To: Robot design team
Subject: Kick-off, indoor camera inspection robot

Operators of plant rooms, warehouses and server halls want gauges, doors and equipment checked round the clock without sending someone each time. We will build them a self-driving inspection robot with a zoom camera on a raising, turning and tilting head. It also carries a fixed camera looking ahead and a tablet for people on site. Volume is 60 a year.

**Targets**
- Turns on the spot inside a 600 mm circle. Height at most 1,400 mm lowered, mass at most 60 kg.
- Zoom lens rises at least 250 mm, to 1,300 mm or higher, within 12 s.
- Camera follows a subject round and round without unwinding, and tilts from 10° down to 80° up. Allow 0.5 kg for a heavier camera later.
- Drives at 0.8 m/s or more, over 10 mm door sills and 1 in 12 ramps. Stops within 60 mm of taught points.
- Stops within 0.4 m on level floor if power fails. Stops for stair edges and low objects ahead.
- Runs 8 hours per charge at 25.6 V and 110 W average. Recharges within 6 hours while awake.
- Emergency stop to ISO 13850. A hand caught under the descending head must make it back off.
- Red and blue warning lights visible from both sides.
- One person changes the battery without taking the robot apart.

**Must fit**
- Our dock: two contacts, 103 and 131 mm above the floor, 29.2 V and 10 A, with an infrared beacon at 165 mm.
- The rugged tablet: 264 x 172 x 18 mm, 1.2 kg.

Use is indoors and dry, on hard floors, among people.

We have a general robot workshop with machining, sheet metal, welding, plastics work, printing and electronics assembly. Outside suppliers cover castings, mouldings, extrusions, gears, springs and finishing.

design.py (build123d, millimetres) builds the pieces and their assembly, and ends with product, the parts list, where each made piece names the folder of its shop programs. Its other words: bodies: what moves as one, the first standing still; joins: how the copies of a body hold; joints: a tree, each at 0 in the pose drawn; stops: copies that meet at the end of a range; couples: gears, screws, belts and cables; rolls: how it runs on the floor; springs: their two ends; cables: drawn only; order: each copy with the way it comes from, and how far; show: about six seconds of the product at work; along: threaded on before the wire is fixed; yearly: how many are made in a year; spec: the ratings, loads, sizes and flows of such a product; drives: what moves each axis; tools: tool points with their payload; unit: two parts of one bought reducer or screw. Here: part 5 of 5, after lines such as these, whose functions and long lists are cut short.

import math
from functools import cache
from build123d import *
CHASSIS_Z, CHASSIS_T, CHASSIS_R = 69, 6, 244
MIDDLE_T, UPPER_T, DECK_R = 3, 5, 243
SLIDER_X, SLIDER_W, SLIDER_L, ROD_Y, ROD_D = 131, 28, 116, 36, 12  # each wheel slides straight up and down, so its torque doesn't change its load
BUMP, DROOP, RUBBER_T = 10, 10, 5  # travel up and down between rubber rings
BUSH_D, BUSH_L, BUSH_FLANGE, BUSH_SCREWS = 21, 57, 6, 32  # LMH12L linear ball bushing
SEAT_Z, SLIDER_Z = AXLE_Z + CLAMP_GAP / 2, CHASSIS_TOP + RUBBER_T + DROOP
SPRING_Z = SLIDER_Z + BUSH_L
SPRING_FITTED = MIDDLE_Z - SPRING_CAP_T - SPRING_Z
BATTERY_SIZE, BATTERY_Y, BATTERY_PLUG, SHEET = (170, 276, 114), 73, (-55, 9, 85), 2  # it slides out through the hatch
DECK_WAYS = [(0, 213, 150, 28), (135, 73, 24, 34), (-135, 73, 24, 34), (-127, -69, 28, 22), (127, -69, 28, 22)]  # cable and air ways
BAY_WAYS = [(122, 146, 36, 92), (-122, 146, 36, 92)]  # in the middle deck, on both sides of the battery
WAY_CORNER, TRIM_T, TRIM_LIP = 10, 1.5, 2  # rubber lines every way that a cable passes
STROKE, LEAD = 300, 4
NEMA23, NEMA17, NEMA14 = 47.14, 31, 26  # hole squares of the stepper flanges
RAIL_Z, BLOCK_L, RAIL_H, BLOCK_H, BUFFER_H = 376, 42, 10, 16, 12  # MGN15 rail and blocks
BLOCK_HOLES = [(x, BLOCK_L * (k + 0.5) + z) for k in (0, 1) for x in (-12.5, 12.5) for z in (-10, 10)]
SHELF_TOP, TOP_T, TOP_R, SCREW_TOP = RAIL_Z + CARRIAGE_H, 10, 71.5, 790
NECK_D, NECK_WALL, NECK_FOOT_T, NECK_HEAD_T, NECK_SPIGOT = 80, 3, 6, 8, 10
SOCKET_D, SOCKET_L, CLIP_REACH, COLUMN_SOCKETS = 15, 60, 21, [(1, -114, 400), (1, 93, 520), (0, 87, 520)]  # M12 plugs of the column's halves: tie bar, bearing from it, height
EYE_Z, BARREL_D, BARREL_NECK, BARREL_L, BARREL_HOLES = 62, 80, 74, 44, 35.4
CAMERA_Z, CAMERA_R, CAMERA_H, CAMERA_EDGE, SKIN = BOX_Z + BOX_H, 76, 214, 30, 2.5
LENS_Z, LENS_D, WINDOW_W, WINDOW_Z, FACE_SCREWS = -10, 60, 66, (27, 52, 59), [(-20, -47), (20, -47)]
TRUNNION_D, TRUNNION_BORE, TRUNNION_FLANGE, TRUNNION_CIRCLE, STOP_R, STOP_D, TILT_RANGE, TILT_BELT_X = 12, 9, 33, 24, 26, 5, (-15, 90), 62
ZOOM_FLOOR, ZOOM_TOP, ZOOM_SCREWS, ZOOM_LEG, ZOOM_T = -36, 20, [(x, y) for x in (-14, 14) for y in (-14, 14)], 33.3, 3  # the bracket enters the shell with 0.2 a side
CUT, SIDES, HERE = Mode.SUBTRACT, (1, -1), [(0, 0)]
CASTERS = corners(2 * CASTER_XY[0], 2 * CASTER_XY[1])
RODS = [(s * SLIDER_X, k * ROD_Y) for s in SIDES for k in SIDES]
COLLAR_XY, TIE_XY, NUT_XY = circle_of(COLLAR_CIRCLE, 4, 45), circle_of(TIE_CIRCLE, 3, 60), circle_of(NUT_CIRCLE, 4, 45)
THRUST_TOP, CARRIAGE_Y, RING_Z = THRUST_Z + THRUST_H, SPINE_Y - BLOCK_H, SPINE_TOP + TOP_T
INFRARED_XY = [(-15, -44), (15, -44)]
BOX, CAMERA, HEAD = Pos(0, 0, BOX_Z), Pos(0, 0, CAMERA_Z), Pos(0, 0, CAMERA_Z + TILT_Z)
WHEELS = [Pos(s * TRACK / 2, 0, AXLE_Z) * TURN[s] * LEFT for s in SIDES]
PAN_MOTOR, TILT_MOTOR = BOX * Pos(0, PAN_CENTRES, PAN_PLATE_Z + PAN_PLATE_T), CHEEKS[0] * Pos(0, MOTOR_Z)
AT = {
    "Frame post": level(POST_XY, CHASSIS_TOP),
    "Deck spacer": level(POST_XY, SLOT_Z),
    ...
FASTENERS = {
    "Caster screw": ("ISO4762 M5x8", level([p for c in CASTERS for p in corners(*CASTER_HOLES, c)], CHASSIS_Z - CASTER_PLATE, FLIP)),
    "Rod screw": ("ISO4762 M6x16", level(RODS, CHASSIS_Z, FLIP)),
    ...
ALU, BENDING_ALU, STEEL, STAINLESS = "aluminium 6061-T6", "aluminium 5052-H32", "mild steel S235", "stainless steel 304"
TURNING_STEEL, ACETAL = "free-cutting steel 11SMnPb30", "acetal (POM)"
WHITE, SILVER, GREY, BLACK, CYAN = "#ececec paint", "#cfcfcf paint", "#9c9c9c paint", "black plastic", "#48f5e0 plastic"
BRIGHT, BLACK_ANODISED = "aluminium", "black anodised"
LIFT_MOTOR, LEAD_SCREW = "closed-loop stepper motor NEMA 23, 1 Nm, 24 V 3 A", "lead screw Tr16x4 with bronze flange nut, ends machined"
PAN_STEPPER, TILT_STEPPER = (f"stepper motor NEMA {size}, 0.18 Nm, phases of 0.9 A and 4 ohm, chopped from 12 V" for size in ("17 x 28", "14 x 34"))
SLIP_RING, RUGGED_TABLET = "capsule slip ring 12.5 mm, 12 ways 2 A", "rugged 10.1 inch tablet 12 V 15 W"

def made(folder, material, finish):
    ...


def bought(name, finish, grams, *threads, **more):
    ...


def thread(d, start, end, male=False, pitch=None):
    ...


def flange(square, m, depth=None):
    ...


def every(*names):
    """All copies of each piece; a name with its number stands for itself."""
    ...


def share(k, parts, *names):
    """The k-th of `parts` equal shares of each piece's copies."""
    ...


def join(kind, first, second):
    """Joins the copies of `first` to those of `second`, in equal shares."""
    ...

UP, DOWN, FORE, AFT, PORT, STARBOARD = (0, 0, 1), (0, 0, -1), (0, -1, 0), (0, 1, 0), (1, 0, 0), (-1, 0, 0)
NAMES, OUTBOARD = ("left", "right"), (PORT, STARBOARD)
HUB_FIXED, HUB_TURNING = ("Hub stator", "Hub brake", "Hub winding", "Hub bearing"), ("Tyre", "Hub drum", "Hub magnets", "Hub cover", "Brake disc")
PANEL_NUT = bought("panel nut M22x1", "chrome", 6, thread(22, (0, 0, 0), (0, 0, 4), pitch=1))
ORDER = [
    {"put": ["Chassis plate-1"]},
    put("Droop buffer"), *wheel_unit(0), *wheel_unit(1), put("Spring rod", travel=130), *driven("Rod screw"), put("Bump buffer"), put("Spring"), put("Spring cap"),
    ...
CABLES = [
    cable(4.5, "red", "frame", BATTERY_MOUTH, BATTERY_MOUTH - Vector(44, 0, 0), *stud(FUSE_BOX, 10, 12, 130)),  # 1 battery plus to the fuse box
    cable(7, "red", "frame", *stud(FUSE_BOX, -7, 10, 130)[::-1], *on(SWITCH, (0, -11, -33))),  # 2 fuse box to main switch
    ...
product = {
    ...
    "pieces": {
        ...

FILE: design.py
        "Sonar": bought("ultrasonic range sensor pair 5 V 0.1 W", "#8e8e8e plastic", 20),
        "Dock receiver": bought("infrared docking receiver 5 V 0.1 W", BLACK, 15),
        "Floor sensor": bought("infrared floor sensor 5 V 0.1 W", BLACK, 6),
        "Drop sensor": bought("time-of-flight range sensor, 100 Hz, 5 V 0.3 W", BLACK, 6),
        "Chassis grommet": bought("rubber grommet 8x14x5", "black rubber", 1, material="rubber"),
        "Duct": bought("slotted wiring duct 25x25, cut to 110", "grey plastic", 12, material="PVC"),
        "Duct cover": bought("snap-on cover for wiring duct 25, cut to 110", "grey plastic", 7, material="PVC"),
        **dict.fromkeys(("Bundle tie", "Bus tie", "Strap tie", "Slider tie", "Head tie"), bought("nylon cable tie 4.8 with screw eye", "white plastic", 1)),
        "Riser clip": bought("clip for 16 bar and 9 bundle", BLACK, 6),
        **{name: bought(f"rubber edge channel for {t} sheet, cut to {2 * (w + h) + (math.tau - 8) * WAY_CORNER:.0f}", "black rubber", grams, material="rubber") for name, (_, _, w, h), t, grams in (
            ("Bay trim", BAY_WAYS[0], MIDDLE_T, 4), ("Riser trim", DECK_WAYS[3], MIDDLE_T, 1.5), ("Rear way trim", DECK_WAYS[0], UPPER_T, 7), ("Side way trim", DECK_WAYS[1], UPPER_T, 2), ("Front way trim", DECK_WAYS[3], UPPER_T, 2))},
        "Base LED tape": bought("LED tape 10 x 250, 24 V 2.5 W", CYAN, 5),
        "Main switch": bought("two-pole main switch 22 mm, 32 V 30 A", BLACK, 60, thread(22, (0, 0, 0), (0, 0, -39), True, 1)),
        "Switch nut": PANEL_NUT,
        "Brake release": bought("key switch 22 mm, 2 NO and 1 NC, 32 V 3 A", "chrome", 55, thread(22, (0, 0, 0), (0, 0, -33), True, 1)),
        "Release nut": PANEL_NUT,
        "Charge socket": bought("charge socket GX16 with female contacts, 2 poles 7 A", "chrome", 15, thread(16, (0, 0, 0), (0, 0, -17), True, 1)),
        "Socket nut": bought("panel nut M16x1", "chrome", 3, thread(16, (0, 0, 0), (0, 0, 3), pitch=1)),
        "Stop button": bought("latching emergency stop button 22 mm, 2 NC, 24 V 3 A", "red plastic", 45, thread(22, (0, 0, 0), (0, 0, -29), True, 1)),
        "Stop nut": PANEL_NUT,
        "Power board spacer": bought("nylon spacer 3.2x6x5", "white plastic", 0.2),
        "Box board spacer": bought("nylon spacer 3.2x6x5", "white plastic", 0.2),
        "Tilt board spacer": bought("nylon spacer 3.2x6x5", "white plastic", 0.2),
        "Mast post": made("mast_post", ALU, BRIGHT),
        "Mast foot": made("mast_foot", ALU, BRIGHT),
        "Spine": made("spine", ALU, BRIGHT),
        "Tie bar": made("tie_bar", ALU, BRIGHT),
        "Thrust block": made("thrust_block", ALU, BRIGHT),
        "Thrust cover": made("thrust_cover", ALU, BRIGHT),
        "Carriage": made("carriage", ALU, BRIGHT),
        "Neck foot": {**made("neck_foot", ALU, BRIGHT), "threads": [thread(5, (*p, NECK_FOOT_T + NECK_SPIGOT), (*p, 0)) for p in TIE_XY]},
        "Neck tube": made("neck_tube", ALU, BRIGHT),
        "Neck head": made("neck_head", ALU, BRIGHT),
        "Top plate": made("top_plate", ALU, BRIGHT),
        "Collar": made("collar", ACETAL, BLACK),
        "Collar sleeve": bought("steel spacer 5.3x8x12", "zinc steel", 2.7),
        "Mat plate": made("mat_plate", STAINLESS, STAINLESS),
        "Lift motor": bought(LIFT_MOTOR, "black paint", 965, *flange(NEMA23, 4)),
        "Lift motor shaft": bought(LIFT_MOTOR, "steel", 35),
        "Coupling": bought("Oldham clamp coupling 25x30, bores 8 and 8", BRIGHT, 32),
        "Lead screw": bought(LEAD_SCREW, "steel", 560, thread(10, (0, 0, -17), (0, 0, -29), True, 0.75)),
        "Screw collar": bought(LEAD_SCREW, "steel", 2),
        "Lead nut": bought(LEAD_SCREW, "bronze", 110, *[thread(4, (*p, 0), (*p, -6)) for p in NUT_XY]),
        "Thrust nut": bought("self-locking bearing nut M10x0.75", "blackened steel", 9, thread(10, (0, 0, 0), (0, 0, 10), pitch=0.75)),
        "Thrust inner ring": bought("angular contact ball bearing 7000", "steel", 6),
        "Thrust outer ring": bought("angular contact ball bearing 7000", "steel", 13),
        "Rail": bought("linear guide rail MGN15 x 384", "steel", 405),
        "Rail block": bought("linear guide block MGN15C", "steel", 59, *[thread(3, (x, -BLOCK_H, z), (x, 4 - BLOCK_H, z)) for x, z in BLOCK_HOLES[:4]]),
        "End buffer": bought("polyurethane end buffer 32x12x10 with steel sleeves", "#c8a030 plastic", 7),
        "Limit sensor": bought("Hall limit sensor, NPN 24 V 0.1 W", BLACK, 6),
        "Safety mat": bought("self-adhesive switching mat cut as a ring, 25 N, with end resistor, 3.3 V", "black rubber", 50),
        "Mast grommet": bought("rubber grommet 18x22x10", "black rubber", 2, material="rubber"),
        "Foot grommet": bought("slit rubber cable sleeve 6.5x16x16", "black rubber", 3, material="rubber"),
        "Head grommet": bought("slit rubber cable sleeve 6.5x16x22", "black rubber", 4, material="rubber"),
        "Spindle grommet": bought("slit rubber cable sleeve 5x16x8", "black rubber", 2, material="rubber"),
        "Trunnion boot": bought("slit rubber right-angle cable boot 4x9x19", "black rubber", 2, material="rubber"),
        "Cheek grommet": bought("slit rubber cable sleeve 4x9x6", "black rubber", 0.5, material="rubber"),
        "Cable clip": bought("clip for 16 bar and M12 connector", BLACK, 5),
        "Column plug": bought("M12 connector pair, 8 poles 2 A", BLACK, 22),
        "Trunk clip": bought("clip for 16 bar and 6.5 cable", BLACK, 4),
        "Trunk clamp": bought("cable clamp for 6.5 cable, two M3", BLACK, 3),
        "Column front": made("column_front", "ABS", SILVER),
        "Column rear": made("column_rear", "ABS", SILVER),
        "Stop disc": made("stop_disc", "ABS", "#f2c400 plastic"),
        "Column sleeve": made("column_sleeve", "ABS", "white plastic"),
        "Column ring": made("column_ring", "ABS", "white plastic"),
        "Seam strip": made("seam_strip", "PA12", "white plastic"),
        "Light bar": made("light_bar", "resin", "#7fd8d4 plastic"),
        "Dash light": made("dash_light", "resin", "#5fd8d0 plastic"),

        "Depth holder": made("depth_holder", "PA12", BLACK),
        "Depth camera": bought("time-of-flight depth camera, 70 x 50 degrees, 0.2 to 4 m, USB 5 V 2 W", BLACK, 14),
        "Cradle seat": made("cradle_seat", "PA12", SILVER),
        "Cradle": made("cradle", STAINLESS, STAINLESS),
        "Cradle loop": made("cradle_loop", STAINLESS, "chrome"),
        "Front LED tape": bought("LED tape 8 x 140, 24 V 1 W", CYAN, 3),
        "Side LED tape": bought("LED tape 8 x 335, 24 V 2.5 W", CYAN, 6),
        "Speaker": bought("boxed speaker 64x20, 8 ohm 2 W", BLACK, 18),
        "Tablet dock": bought("magnetic spring-pin docking connector, 6 poles 12 V 2 A, 20 N", BLACK, 8),
        "Tablet peg": bought("tapered locating pin 6x17 with M4 stud", "stainless steel", 4, thread(4, (0, 0, 0), (0, 0, -SHEET - 1), True)),
        "Tablet": bought(RUGGED_TABLET, "#3c1519 plastic", 930),
        "Tablet glass": bought(RUGGED_TABLET, "#2b2b2b plastic", 200),
        "Tablet bumper": bought(RUGGED_TABLET, "#1c1c1c plastic", 14),
        "Tablet keypad": bought(RUGGED_TABLET, "#c02838 plastic", 3),
        "Tablet button": bought(RUGGED_TABLET, "#c02838 plastic", 0.5),
        "Tablet lens rim": bought(RUGGED_TABLET, "#e8d8d8 plastic", 1),
        "Box floor": made("box_floor", ALU, SILVER),
        "Box shell": made("box_shell", "PA12", SILVER),
        "Box lid": made("box_lid", ALU, SILVER),
        "Red lamp board": made("red_lamp_board", "FR4", "white plastic"),
        "Red bezel": made("lamp_bezel", "PA12", "#7a0a10 plastic"),
        "Red optic": made("lamp_optic", "resin", "#f0505a plastic"),
        "Blue lamp board": made("blue_lamp_board", "FR4", "white plastic"),
        "Blue bezel": made("lamp_bezel", "PA12", "#0c0c48 plastic"),
        "Blue optic": made("lamp_optic", "resin", "#1c1c80 plastic"),
        "Lens barrel": made("lens_barrel", ALU, BLACK_ANODISED),
        "Head board": made("head_board", "FR4", "green plastic"),
        "Pan housing": made("pan_housing", ALU, BRIGHT),
        "Pan plate": made("pan_plate", ALU, BRIGHT),
        "Motor plate": made("motor_plate", ALU, BRIGHT),
        "Pan spacer": made("pan_spacer", ALU, BRIGHT),
        "Pan wave spring": bought("wave spring washer for a 37 seat, 1.8 free, 60 N", "blackened steel", 1),
        "Spindle": made("spindle", TURNING_STEEL, "blackened steel"),
        "Fixed camera": bought("wide-angle network camera 12 V 3 W", BLACK, 170, *flange(BARREL_HOLES, 3, 7)),
        "Barrel glass": bought("coated glass disc 66x2", "#101014 plastic", 17, material="glass"),
        "Video module": bought("video processor module with Ethernet switch 12 V 3 W", "#1f5f3a plastic", 25),
        "Microphone": bought("electret microphone 9.7 mm, 5 V", BLACK, 1),
        "Pan standoff": bought("hexagon standoff M4x55", "brass", 14, thread(4, (0, 0, 0), (0, 0, 55))),
        "Pan motor": bought(PAN_STEPPER, "black paint", 160, *flange(NEMA17, 3)),
        "Pan motor shaft": bought(PAN_STEPPER, "steel", 7),
        "Pan pulley": bought("timing pulley GT2, 80 teeth, bore 25", BRIGHT, 55, thread(4, (12.5, 0, 8), (20, 0, 8))),
        "Motor pulley": bought("timing pulley GT2, 20 teeth, bore 5", BRIGHT, 6, thread(3, (2.5, 0, 8), (8, 0, 8))),
        "Pan belt": bought("timing belt 220-2GT-6", "black rubber", 2, material="rubber"),
        "Pan nut": bought("self-locking bearing nut M24x1.5", "blackened steel", 24, thread(24, (0, 0, 0), (0, 0, 6), pitch=1.5)),
        "Pan inner ring": {"bought": "BEARING 6805"},
        "Pan outer ring": {"bought": "BEARING 6805"},
        "Slip ring": bought(SLIP_RING, BLACK, 9),
        "Slip ring rotor": bought(SLIP_RING, "#c8a030 plastic", 3),
        "Slip ring sleeve": bought("slit silicone foam sleeve 7.5x17x7", "#b05030 rubber", 0.5, material="foam"),
        "Home sensor": bought("Hall home sensor 3.3 V 0.02 W", BLACK, 6),
        "Tilt sensor": bought("flat Hall home sensor 3.3 V 0.02 W", BLACK, 3),
        "Yoke base": made("yoke_base", ALU, BRIGHT),
        "Cheek plate": made("cheek_plate", ALU, BLACK_ANODISED),
        "Left cover": made("left_cover", "PA12", SILVER),
        "Right cover": made("right_cover", "PA12", SILVER),
        "Shoulder window": made("shoulder_window", "resin", "#2c3a78 plastic"),
        "Saddle": made("saddle", "PA12", BLACK),
        "Display holder": made("display_holder", "PA12", BLACK),
        "Tilt board": made("tilt_board", "FR4", "green plastic"),
        "Head shell": made("head_shell", "PA12", SILVER),
        "Head face": made("head_face", "PA12", SILVER),
        "Infrared window": made("infrared_window", "acrylic", BLACK),
        "Lens ring": made("lens_ring", ALU, BLACK_ANODISED),
        "Zoom bracket": made("zoom_bracket", BENDING_ALU, BRIGHT),
        "Drive trunnion": made("drive_trunnion", TURNING_STEEL, "blackened steel"),
        "Wire trunnion": made("wire_trunnion", TURNING_STEEL, "blackened steel"),
        "Tilt wave spring": bought("wave spring for a 12 shaft, 2.5 free, 25 N", "blackened steel", 0.3),
        "Display": bought("OLED status display 3.3 V 0.1 W", "#181c20 plastic", 4),
        "Tilt motor": bought(TILT_STEPPER, "black paint", 163, *flange(NEMA14, 3)),
        "Tilt motor shaft": bought(TILT_STEPPER, "steel", 7),
        "Tilt pulley": bought("timing pulley GT2, 80 teeth, bore 12", BRIGHT, 52, thread(3, (6, 0, 8), (12, 0, 8))),
        "Tilt belt": bought("timing belt 330-2GT-6", "black rubber", 3, material="rubber"),
        "Tilt inner ring": {"bought": "BEARING 6801"},
        "Tilt outer ring": {"bought": "BEARING 6801"},
        "Zoom camera": bought("32x zoom network camera block 12 V 5 W", "#303030 paint", 290, *[thread(3, (*p, ZOOM_FLOOR), (*p, ZOOM_FLOOR + 5)) for p in ZOOM_SCREWS], *[thread(2, (*p, ZOOM_TOP), (*p, ZOOM_TOP - 5)) for p in INFRARED_XY]),
        "Infrared lamp": bought("infrared lamp 850 nm 12 V 3 W", BRIGHT, 30),
        "Lens glass": bought("coated glass disc 46x2", "#2c3454 plastic", 8, material="glass"),
        "Lens seal": bought("self-adhesive black foam ring 40x56x3", "black rubber", 0.3, material="foam"),
        **{name: {"bought": size} for name, (size, _) in FASTENERS.items()},
    },
    "bodies": {
        "frame": ["Chassis plate-1"],
        **{f"{side} slider": share(k, 2, "Wheel slider", "Linear bush", "Bush screw", "Axle clamp", "Clamp screw", "Axle shim", "Axle washer", "Axle nut", "Slider tie", "Slider tie screw", *HUB_FIXED) for k, side in enumerate(NAMES)},
        **{f"{side} wheel": share(k, 2, *HUB_TURNING) for k, side in enumerate(NAMES)},
        **{f"caster {part} {k + 1}": [f"Caster {part}-{k + 1}"] for k in range(4) for part in ("fork", "wheel")},
        "lift screw": every("Lead screw", "Screw collar", "Thrust nut", "Thrust inner ring", "Coupling", "Lift motor shaft"),
        "lift": every("Carriage", "Rail block", "Carriage screw", "Limit magnet", "Trunk clamp", "Trunk clamp screw", "Lead nut", "Lead nut screw", "Foot grommet", "Head grommet", "Neck foot", "Neck tube", "Neck head",
                      "Tie rod", "Tie nut", "Box floor", "Box shell", "Box lid", "Box insert", "Floor screw", "Lid screw", *[f"{c} {p}" for c in ("Red", "Blue") for p in ("lamp board", "bezel", "optic")], "Lamp screw",
                      "Lens barrel", "Barrel screw", "Barrel glass", "Fixed camera", "Head board", "Video module", "Box board spacer", "Box board screw", "Microphone", "Pan housing", "Housing screw", "Pan outer ring",
                      "Pan wave spring", "Pan standoff", "Standoff screw", "Pan plate", "Pan plate screw", "Pan motor", "Motor plate", "Motor plate screw", "Pan motor screw", "Pan belt", "Slip ring", "Slip ring screw",
                      "Home sensor", "Home sensor screw"),
        "pan rotor": every("Pan motor shaft", "Motor pulley-1", "Motor set screw-1"),
        "yoke": every("Spindle", "Spindle grommet", "Spindle screw", "Pan inner ring", "Pan spacer", "Pan pulley", "Home magnet-1", "Pan set screw", "Pan nut", "Slip ring rotor", "Slip ring sleeve", "Yoke base",
                      "Cheek plate", "Cheek grommet", "Cheek screw", "Tilt outer ring", "Saddle", "Saddle screw", "Left cover", "Right cover", "Shoulder window", "Cover screw", "Display holder", "Display", "Display insert", "Display screw",
                      "Tilt board", "Tilt board spacer", "Tilt board screw", "Tilt motor", "Tilt motor washer", "Tilt motor screw", "Tilt belt", "Tilt sensor", "Tilt sensor screw", "Head tie", "Head tie screw"),
        "tilt rotor": every("Tilt motor shaft", "Motor pulley-2", "Motor set screw-2"),
        "head": every("Head shell", "Head face", "Face screw", "Infrared window", "Lens ring", "Lens glass", "Lens seal", "Zoom bracket", "Zoom camera", "Zoom screw", "Infrared lamp", "Infrared screw",
                      "Drive trunnion", "Wire trunnion", "Tilt wave spring", "Trunnion boot", "Trunnion screw", "Stop pin", "Tilt inner ring", "Tilt pulley", "Tilt set screw", "Home magnet-2"),
    },
    "joins": [
        # ABS is solvent-bonded, printed nylon and resin take epoxy, glass and sensors silicone; tapes, pads and foam are self-adhesive; metal threads take medium threadlocker
        *join("glue", "Low lug", ["Front shell", "Rear shell"]), *join("glue", "High lug", ["Front shell", "Rear shell"]), *join("glue", ["Side trim", "Light strip", "Nose grille"], "Front shell"),
        *join("glue", every("Sonar window")[:3], "Front shell"), *join("glue", ["Sonar window-4", "Hatch ledge"], "Rear shell"), *join("glue", "Sonar", "Sonar window"),
        *join("glue", "Base LED tape", "Light strip"), *join("glue", "Dock receiver", "Contact block"), *join("glue", "Battery pad", "Battery strap"),
        *join("press", "Droop buffer", "Spring rod"), *join("press", "Bump buffer", "Spring rod"),
        *join("glue", "Cap foot", "Cap"),  # bonded while they stand in their holes of the upper deck; the column keeps the cap down
        *join("clamp", "Coupling", "Lead screw"), *join("clamp", "Coupling", "Lift motor shaft"),
        *[[f"Cable clip-{k + 1}", f"Tie bar-{bar + 1}", "clamp"] for k, (bar, _, _) in enumerate(COLUMN_SOCKETS)], *join("clamp", "Cable clip", "Column plug"), *join("clamp", "Trunk clip", "Tie bar-3"), *join("clamp", "Riser clip", "Frame post-4"),
        *join("snap", "Chassis grommet", "Chassis plate"), *join("snap", "Mast grommet", "Mast foot"), *join("snap", "Duct cover", "Duct"),
        *join("snap", ["Bay trim", "Riser trim"], "Middle deck"), *join("snap", ["Rear way trim", "Side way trim", "Front way trim"], "Upper deck"),
        *join("press", ["Foot grommet", "Head grommet", "Spindle grommet", "Trunnion boot", "Cheek grommet"], ["Neck foot", "Neck head", "Spindle", "Wire trunnion", "Cheek plate-1"]),  # slit: they close round the cable once its plugs have passed
        *join("press", "Thrust inner ring", "Lead screw"), *join("press", "Thrust outer ring", "Thrust block"), *join("press", ["Thrust dowel", "Rail dowel"], "Spine"), *join("glue", "Limit magnet", "Carriage"),
        *join("glue", "Column sleeve", ["Column front", "Column rear"]), *join("glue", "Column ring", ["Column front", "Column rear"]),
        *join("glue", ["Light bar-1", "Depth holder", "Cradle seat", "Seam strip"], "Column front"), *join("glue", ["Light bar-2", "Light bar-3", "Dash light", "Stop disc"], "Column rear"),
        *join("glue", ["Front LED tape", "Side LED tape"], "Light bar"), *join("glue", "Side LED tape", "Dash light"), *join("glue", "Tablet dock", "Cradle seat"),
        *join("glue", "Speaker", "Nose grille"), *join("glue", "Depth camera", "Depth holder"), *join("glue", "Safety mat", "Mat plate"),
        *join("weld", "Cradle loop", "Cradle"), *join("glue", "Cradle pad", "Cradle"),  # TIG along both legs
        *[["Tablet-1", pad, "rests"] for pad in every("Cradle pad")],  # the dock's magnets also pull on their mate in the tablet
        *join("press", "Cradle insert", "Cradle seat"), *join("press", "Box insert", "Box shell"), *join("press", "Display insert", "Display holder"), *join("press", "Hatch insert", "Hatch ledge"),  # knurled and melted in
        *join("glue", ["Red optic", "Blue optic"], ["Red bezel", "Blue bezel"]), *join("glue", "Barrel glass", "Lens barrel"), *join("glue", "Microphone", "Box floor"),
        *join("press", "Pan outer ring-1", "Pan housing"), *join("glue", "Home magnet", ["Pan pulley", "Tilt pulley"]),
        *join("press", "Slip ring sleeve", ["Spindle"]), *join("press", "Slip ring sleeve", "Slip ring rotor"),  # 4 of foam all round drags the rotor and takes up the offset
        *join("press", "Tilt outer ring", "Cheek plate"),
        *join("glue", "Display", "Display holder"), *join("glue", "Stop pin", "Head shell"), *join("glue", "Stop pin", "Zoom bracket"), *join("glue", "Shoulder window", ["Left cover", "Right cover"]),
        *join("glue", ["Infrared window", "Lens ring"], "Head face"), *join("glue", ["Lens glass", "Lens seal"], "Lens ring"),
    ],
    "joints": [
        *[{"name": f"{side} suspension", "type": "slide", "on": "frame", "moves": f"{side} slider", "at": [s * SLIDER_X, 0, SLIDER_Z + BUSH_L / 2], "axis": UP, "range": [-DROOP, BUMP]} for side, s in zip(NAMES, SIDES)],
        *[{"name": f"{side} wheel", "type": "hinge", "on": f"{side} slider", "moves": f"{side} wheel", "at": list(p.position), "axis": PORT} for side, p in zip(NAMES, WHEELS)],
        *[{"name": f"caster swivel {k + 1}", "type": "hinge", "on": "frame", "moves": f"caster fork {k + 1}", "at": [x, y, CHASSIS_Z - 12], "axis": UP} for k, (x, y) in enumerate(CASTERS)],
        *[{"name": f"caster roll {k + 1}", "type": "hinge", "on": f"caster fork {k + 1}", "moves": f"caster wheel {k + 1}", "at": list(p.position), "axis": PORT} for k, p in enumerate(AT["Caster wheel"])],
        {"name": "lift", "type": "slide", "on": "frame", "moves": "lift", "at": [0, 0, SHELF_TOP], "axis": UP, "range": [0, STROKE]},
        {"name": "lift screw", "type": "hinge", "on": "frame", "moves": "lift screw", "at": [0, 0, THRUST_TOP], "axis": UP},
        {"name": "pan", "type": "hinge", "on": "lift", "moves": "yoke", "at": [0, 0, CAMERA_Z], "axis": UP},
        {"name": "pan rotor", "type": "hinge", "on": "lift", "moves": "pan rotor", "at": list(PAN_MOTOR.position), "axis": UP},
        {"name": "tilt", "type": "hinge", "on": "yoke", "moves": "head", "at": list(HEAD.position), "axis": STARBOARD, "range": list(TILT_RANGE)},
        {"name": "tilt rotor", "type": "hinge", "on": "yoke", "moves": "tilt rotor", "at": list(TILT_MOTOR.position), "axis": STARBOARD},
    ],
    "stops": [
        *[{"joint": f"{side} suspension", "at": at, "between": [moving, f"{stop}-{2 * k + 1}"]} for k, side in enumerate(NAMES)
          for at, moving, stop in ((-DROOP, f"Wheel slider-{k + 1}", "Droop buffer"), (BUMP, f"Linear bush-{2 * k + 1}", "Bump buffer"))],
        {"joint": "lift", "at": 0, "between": ["Rail block-1", "End buffer-1"]},
        {"joint": "lift", "at": STROKE, "between": ["Rail block-2", "End buffer-2"]},
    ],
    "couples": [
        {"follows": "lift screw", "drive": "lift", "ratio": -360 / LEAD, "between": ["Lead screw-1", "Lead nut-1"], "unit": True},
        {"follows": "pan rotor", "drive": "pan", "between": ["Motor pulley-1", "Pan pulley-1"], "belt": "Pan belt-1"},
        {"follows": "tilt rotor", "drive": "tilt", "between": ["Motor pulley-2", "Tilt pulley-1"], "belt": "Tilt belt-1"},
    ],
    "springs": [{"copy": f"Spring-{k + 1}", "from": [f"{NAMES[k // 2]} slider", [*p, SPRING_Z]], "to": ["frame", [*p, SPRING_Z + SPRING_FITTED]]} for k, p in enumerate(RODS)],
    "rolls": {"along": FORE, "wheels": [*[[f"{side} wheel", f"Tyre-{k + 1}"] for k, side in enumerate(NAMES)], *[[f"caster roll {k}", f"Caster wheel-{k}"] for k in range(1, 5)]]},
    "drives": [
        *[{"joint": f"{side} wheel", "by": [f"Hub stator-{k + 1}", f"Hub magnets-{k + 1}"], "rated": 5, "peak": 12, "speed": 695, "brake": True} for k, side in enumerate(NAMES)],
        {"joint": "lift", "by": ["Lift motor-1", "Lift motor shaft-1"], "rated": 400, "peak": 500, "speed": 30},  # 0.6 Nm at 450 rpm on a lead of 4, 42% efficient; the screw locks itself
        {"joint": "pan", "by": ["Pan motor-1", "Pan motor shaft-1"], "rated": 0.5, "peak": 0.68, "speed": 60},  # 0.18 Nm held, 0.13 running, on a belt of 4 to 1; a 32nd of a step is 0.014 degrees
        {"joint": "tilt", "by": ["Tilt motor-1", "Tilt motor shaft-1"], "rated": 0.5, "peak": 0.68, "speed": 40},  # without power the head sinks to its lower stop
    ],
    "tools": [{"on": "Zoom camera-1", "at": list((HEAD * Pos(0, -20, LENS_Z)).position), "payload_kg": 0.5}],
    # Rails
    #   battery 25.6 V, 30 A fuse, main switch: cables 1 and 81 (4 mm2 each), 2 and 3 (2 x 4 mm2); its gauge reports current, charge and temperature by 80
    #   drives 25.6 V, 20 A peak from the battery, behind the contactor: wheel driver by 4 (2 x 4 mm2); lift driver by 75 (3 x 2.5 mm2), a 7.5 A branch fuse and 7 (2 x 1 mm2)
    #   regulator 24 V, 8 A, from ahead of the contactor by 75, a 10 A branch fuse and 9; 5.7 A go on by 10 (2 x 1.5 mm2) to the power board, whose ground goes to the frame by 74
    #   power board 24 V, each branch with a fuse of its own: trunk 3 A (51), computer 2 A (20), lights 1 A (36 to 40), stop loop 1.5 A (40, 49), converters 2 A; router (23), fan (34, 35) and limit sensors 0.75 A
    #   power board 12 V, 3 A buck: lidar (26), tablet (38, 44); 5 V, 0.3 A: sonars, floor and drop sensors, docking receiver
    #   head board 12 V, 5 A buck from the trunk, 3.9 A with everything on: lamps 0.74 (52 to 59), video module and fixed camera 0.5 (63, 64), pan 1.0, slip ring 1.67 behind a 2.5 A fuse (62, 67: two ways a pole)
    #   charge 29.2 V, 10 A: contacts (12, 13: 2.5 mm2), a blocking diode and a relay that opens without power, then 14 (2 x 1.5 mm2) to the 15 A fuse, so the battery never feeds the contacts; socket, 6 A, by 15 to the 7.5 A fuse
    #   brake release 25.6 V, 0.7 A, from ahead of the main switch by a 2 A fuse and 83; the robot shuts down with a tenth of its charge left, which holds the brakes open for 6 h
    # Drives and inputs
    #   hub motors and their encoders: wheel driver, 2 x 15 A, by 5 and 6; CAN by 16; their brakes are lifted from the stop loop by 76 and 77 with 8 W each, held at half the voltage with 2 W, and close without power
    #   brake release by 82: its key breaks the stop loop, so the drives are dead, and lifts both brakes straight from the battery; the robot is then pushed with some 15 N
    #   lift motor and its encoder: lift driver, 5 A, by 8; step, direction, enable and its stall alarm by 17; limit sensors by 18 and 19; the switching mat, by 50, sends it back up; the screw locks itself
    #   pan motor: DRV8434 on the head board, 0.9 A in 32nds of a step, by 60; home sensor by 61
    #   tilt motor: DRV8434 on the tilt board, likewise, by 68; home sensor by 69; display by 70
    #   sonars (30 to 33), floor sensors (28, 29), drop sensors (78, 79), docking receiver (27): power board inputs; the drop sensors allow 1 m/s ahead, the floor sensors 0.2 m/s astern
    #   lidar (25), computer (21) and cameras (24, 51): Ethernet at the router; inertial unit (22), speaker (41, 42) and depth camera (45, 46): computer, which stops the robot for whatever stands on the floor in its lane; microphone (65, 66): video module
    #   stop button by 49 and 40: one contact opens the stop loop, which feeds the contactor's coil (11) and both brakes; the other, by a core of trunk and slip ring, disables the pan and tilt drivers
    "cables": CABLES,
    "order": ORDER,  # for service, with the robot on its wheels: battery and fuses are behind the hatch; with the collar raised the column halves lift out and unplug, and the cap slides up the mast
    "show": [
        {"move": {"roll": 400}, "seconds": 1.5},
        {"move": {"lift": STROKE}, "seconds": 1.5},
        {"move": {"pan": 70, "tilt": 55}, "seconds": 1},
        {"light": True, "seconds": 0.5},
        {"move": {"pan": -110, "tilt": -15}, "seconds": 1.3},
        {"move": {"lift": 0, "pan": 0, "tilt": 0}, "seconds": 1.5},
    ],
    # On patrol: computer 25 W, tablet 15, cameras and video module 13, LED tapes 11, steppers 6.5, brakes 4, router 4, lidar 3, contactor 3, fan 2, sensors 2; 7% lost in the converters, and 15 W for driving.
    # Nine tenths of 1024 Wh last 8.4 h at 110 W, and the dock puts them back in 4.1 h while computer and tablet sleep.
    "spec": {"grams": 50000, "size": [None, None, 1225], "volts": 25.6, "watts": 110, "run_hours": 8},
}
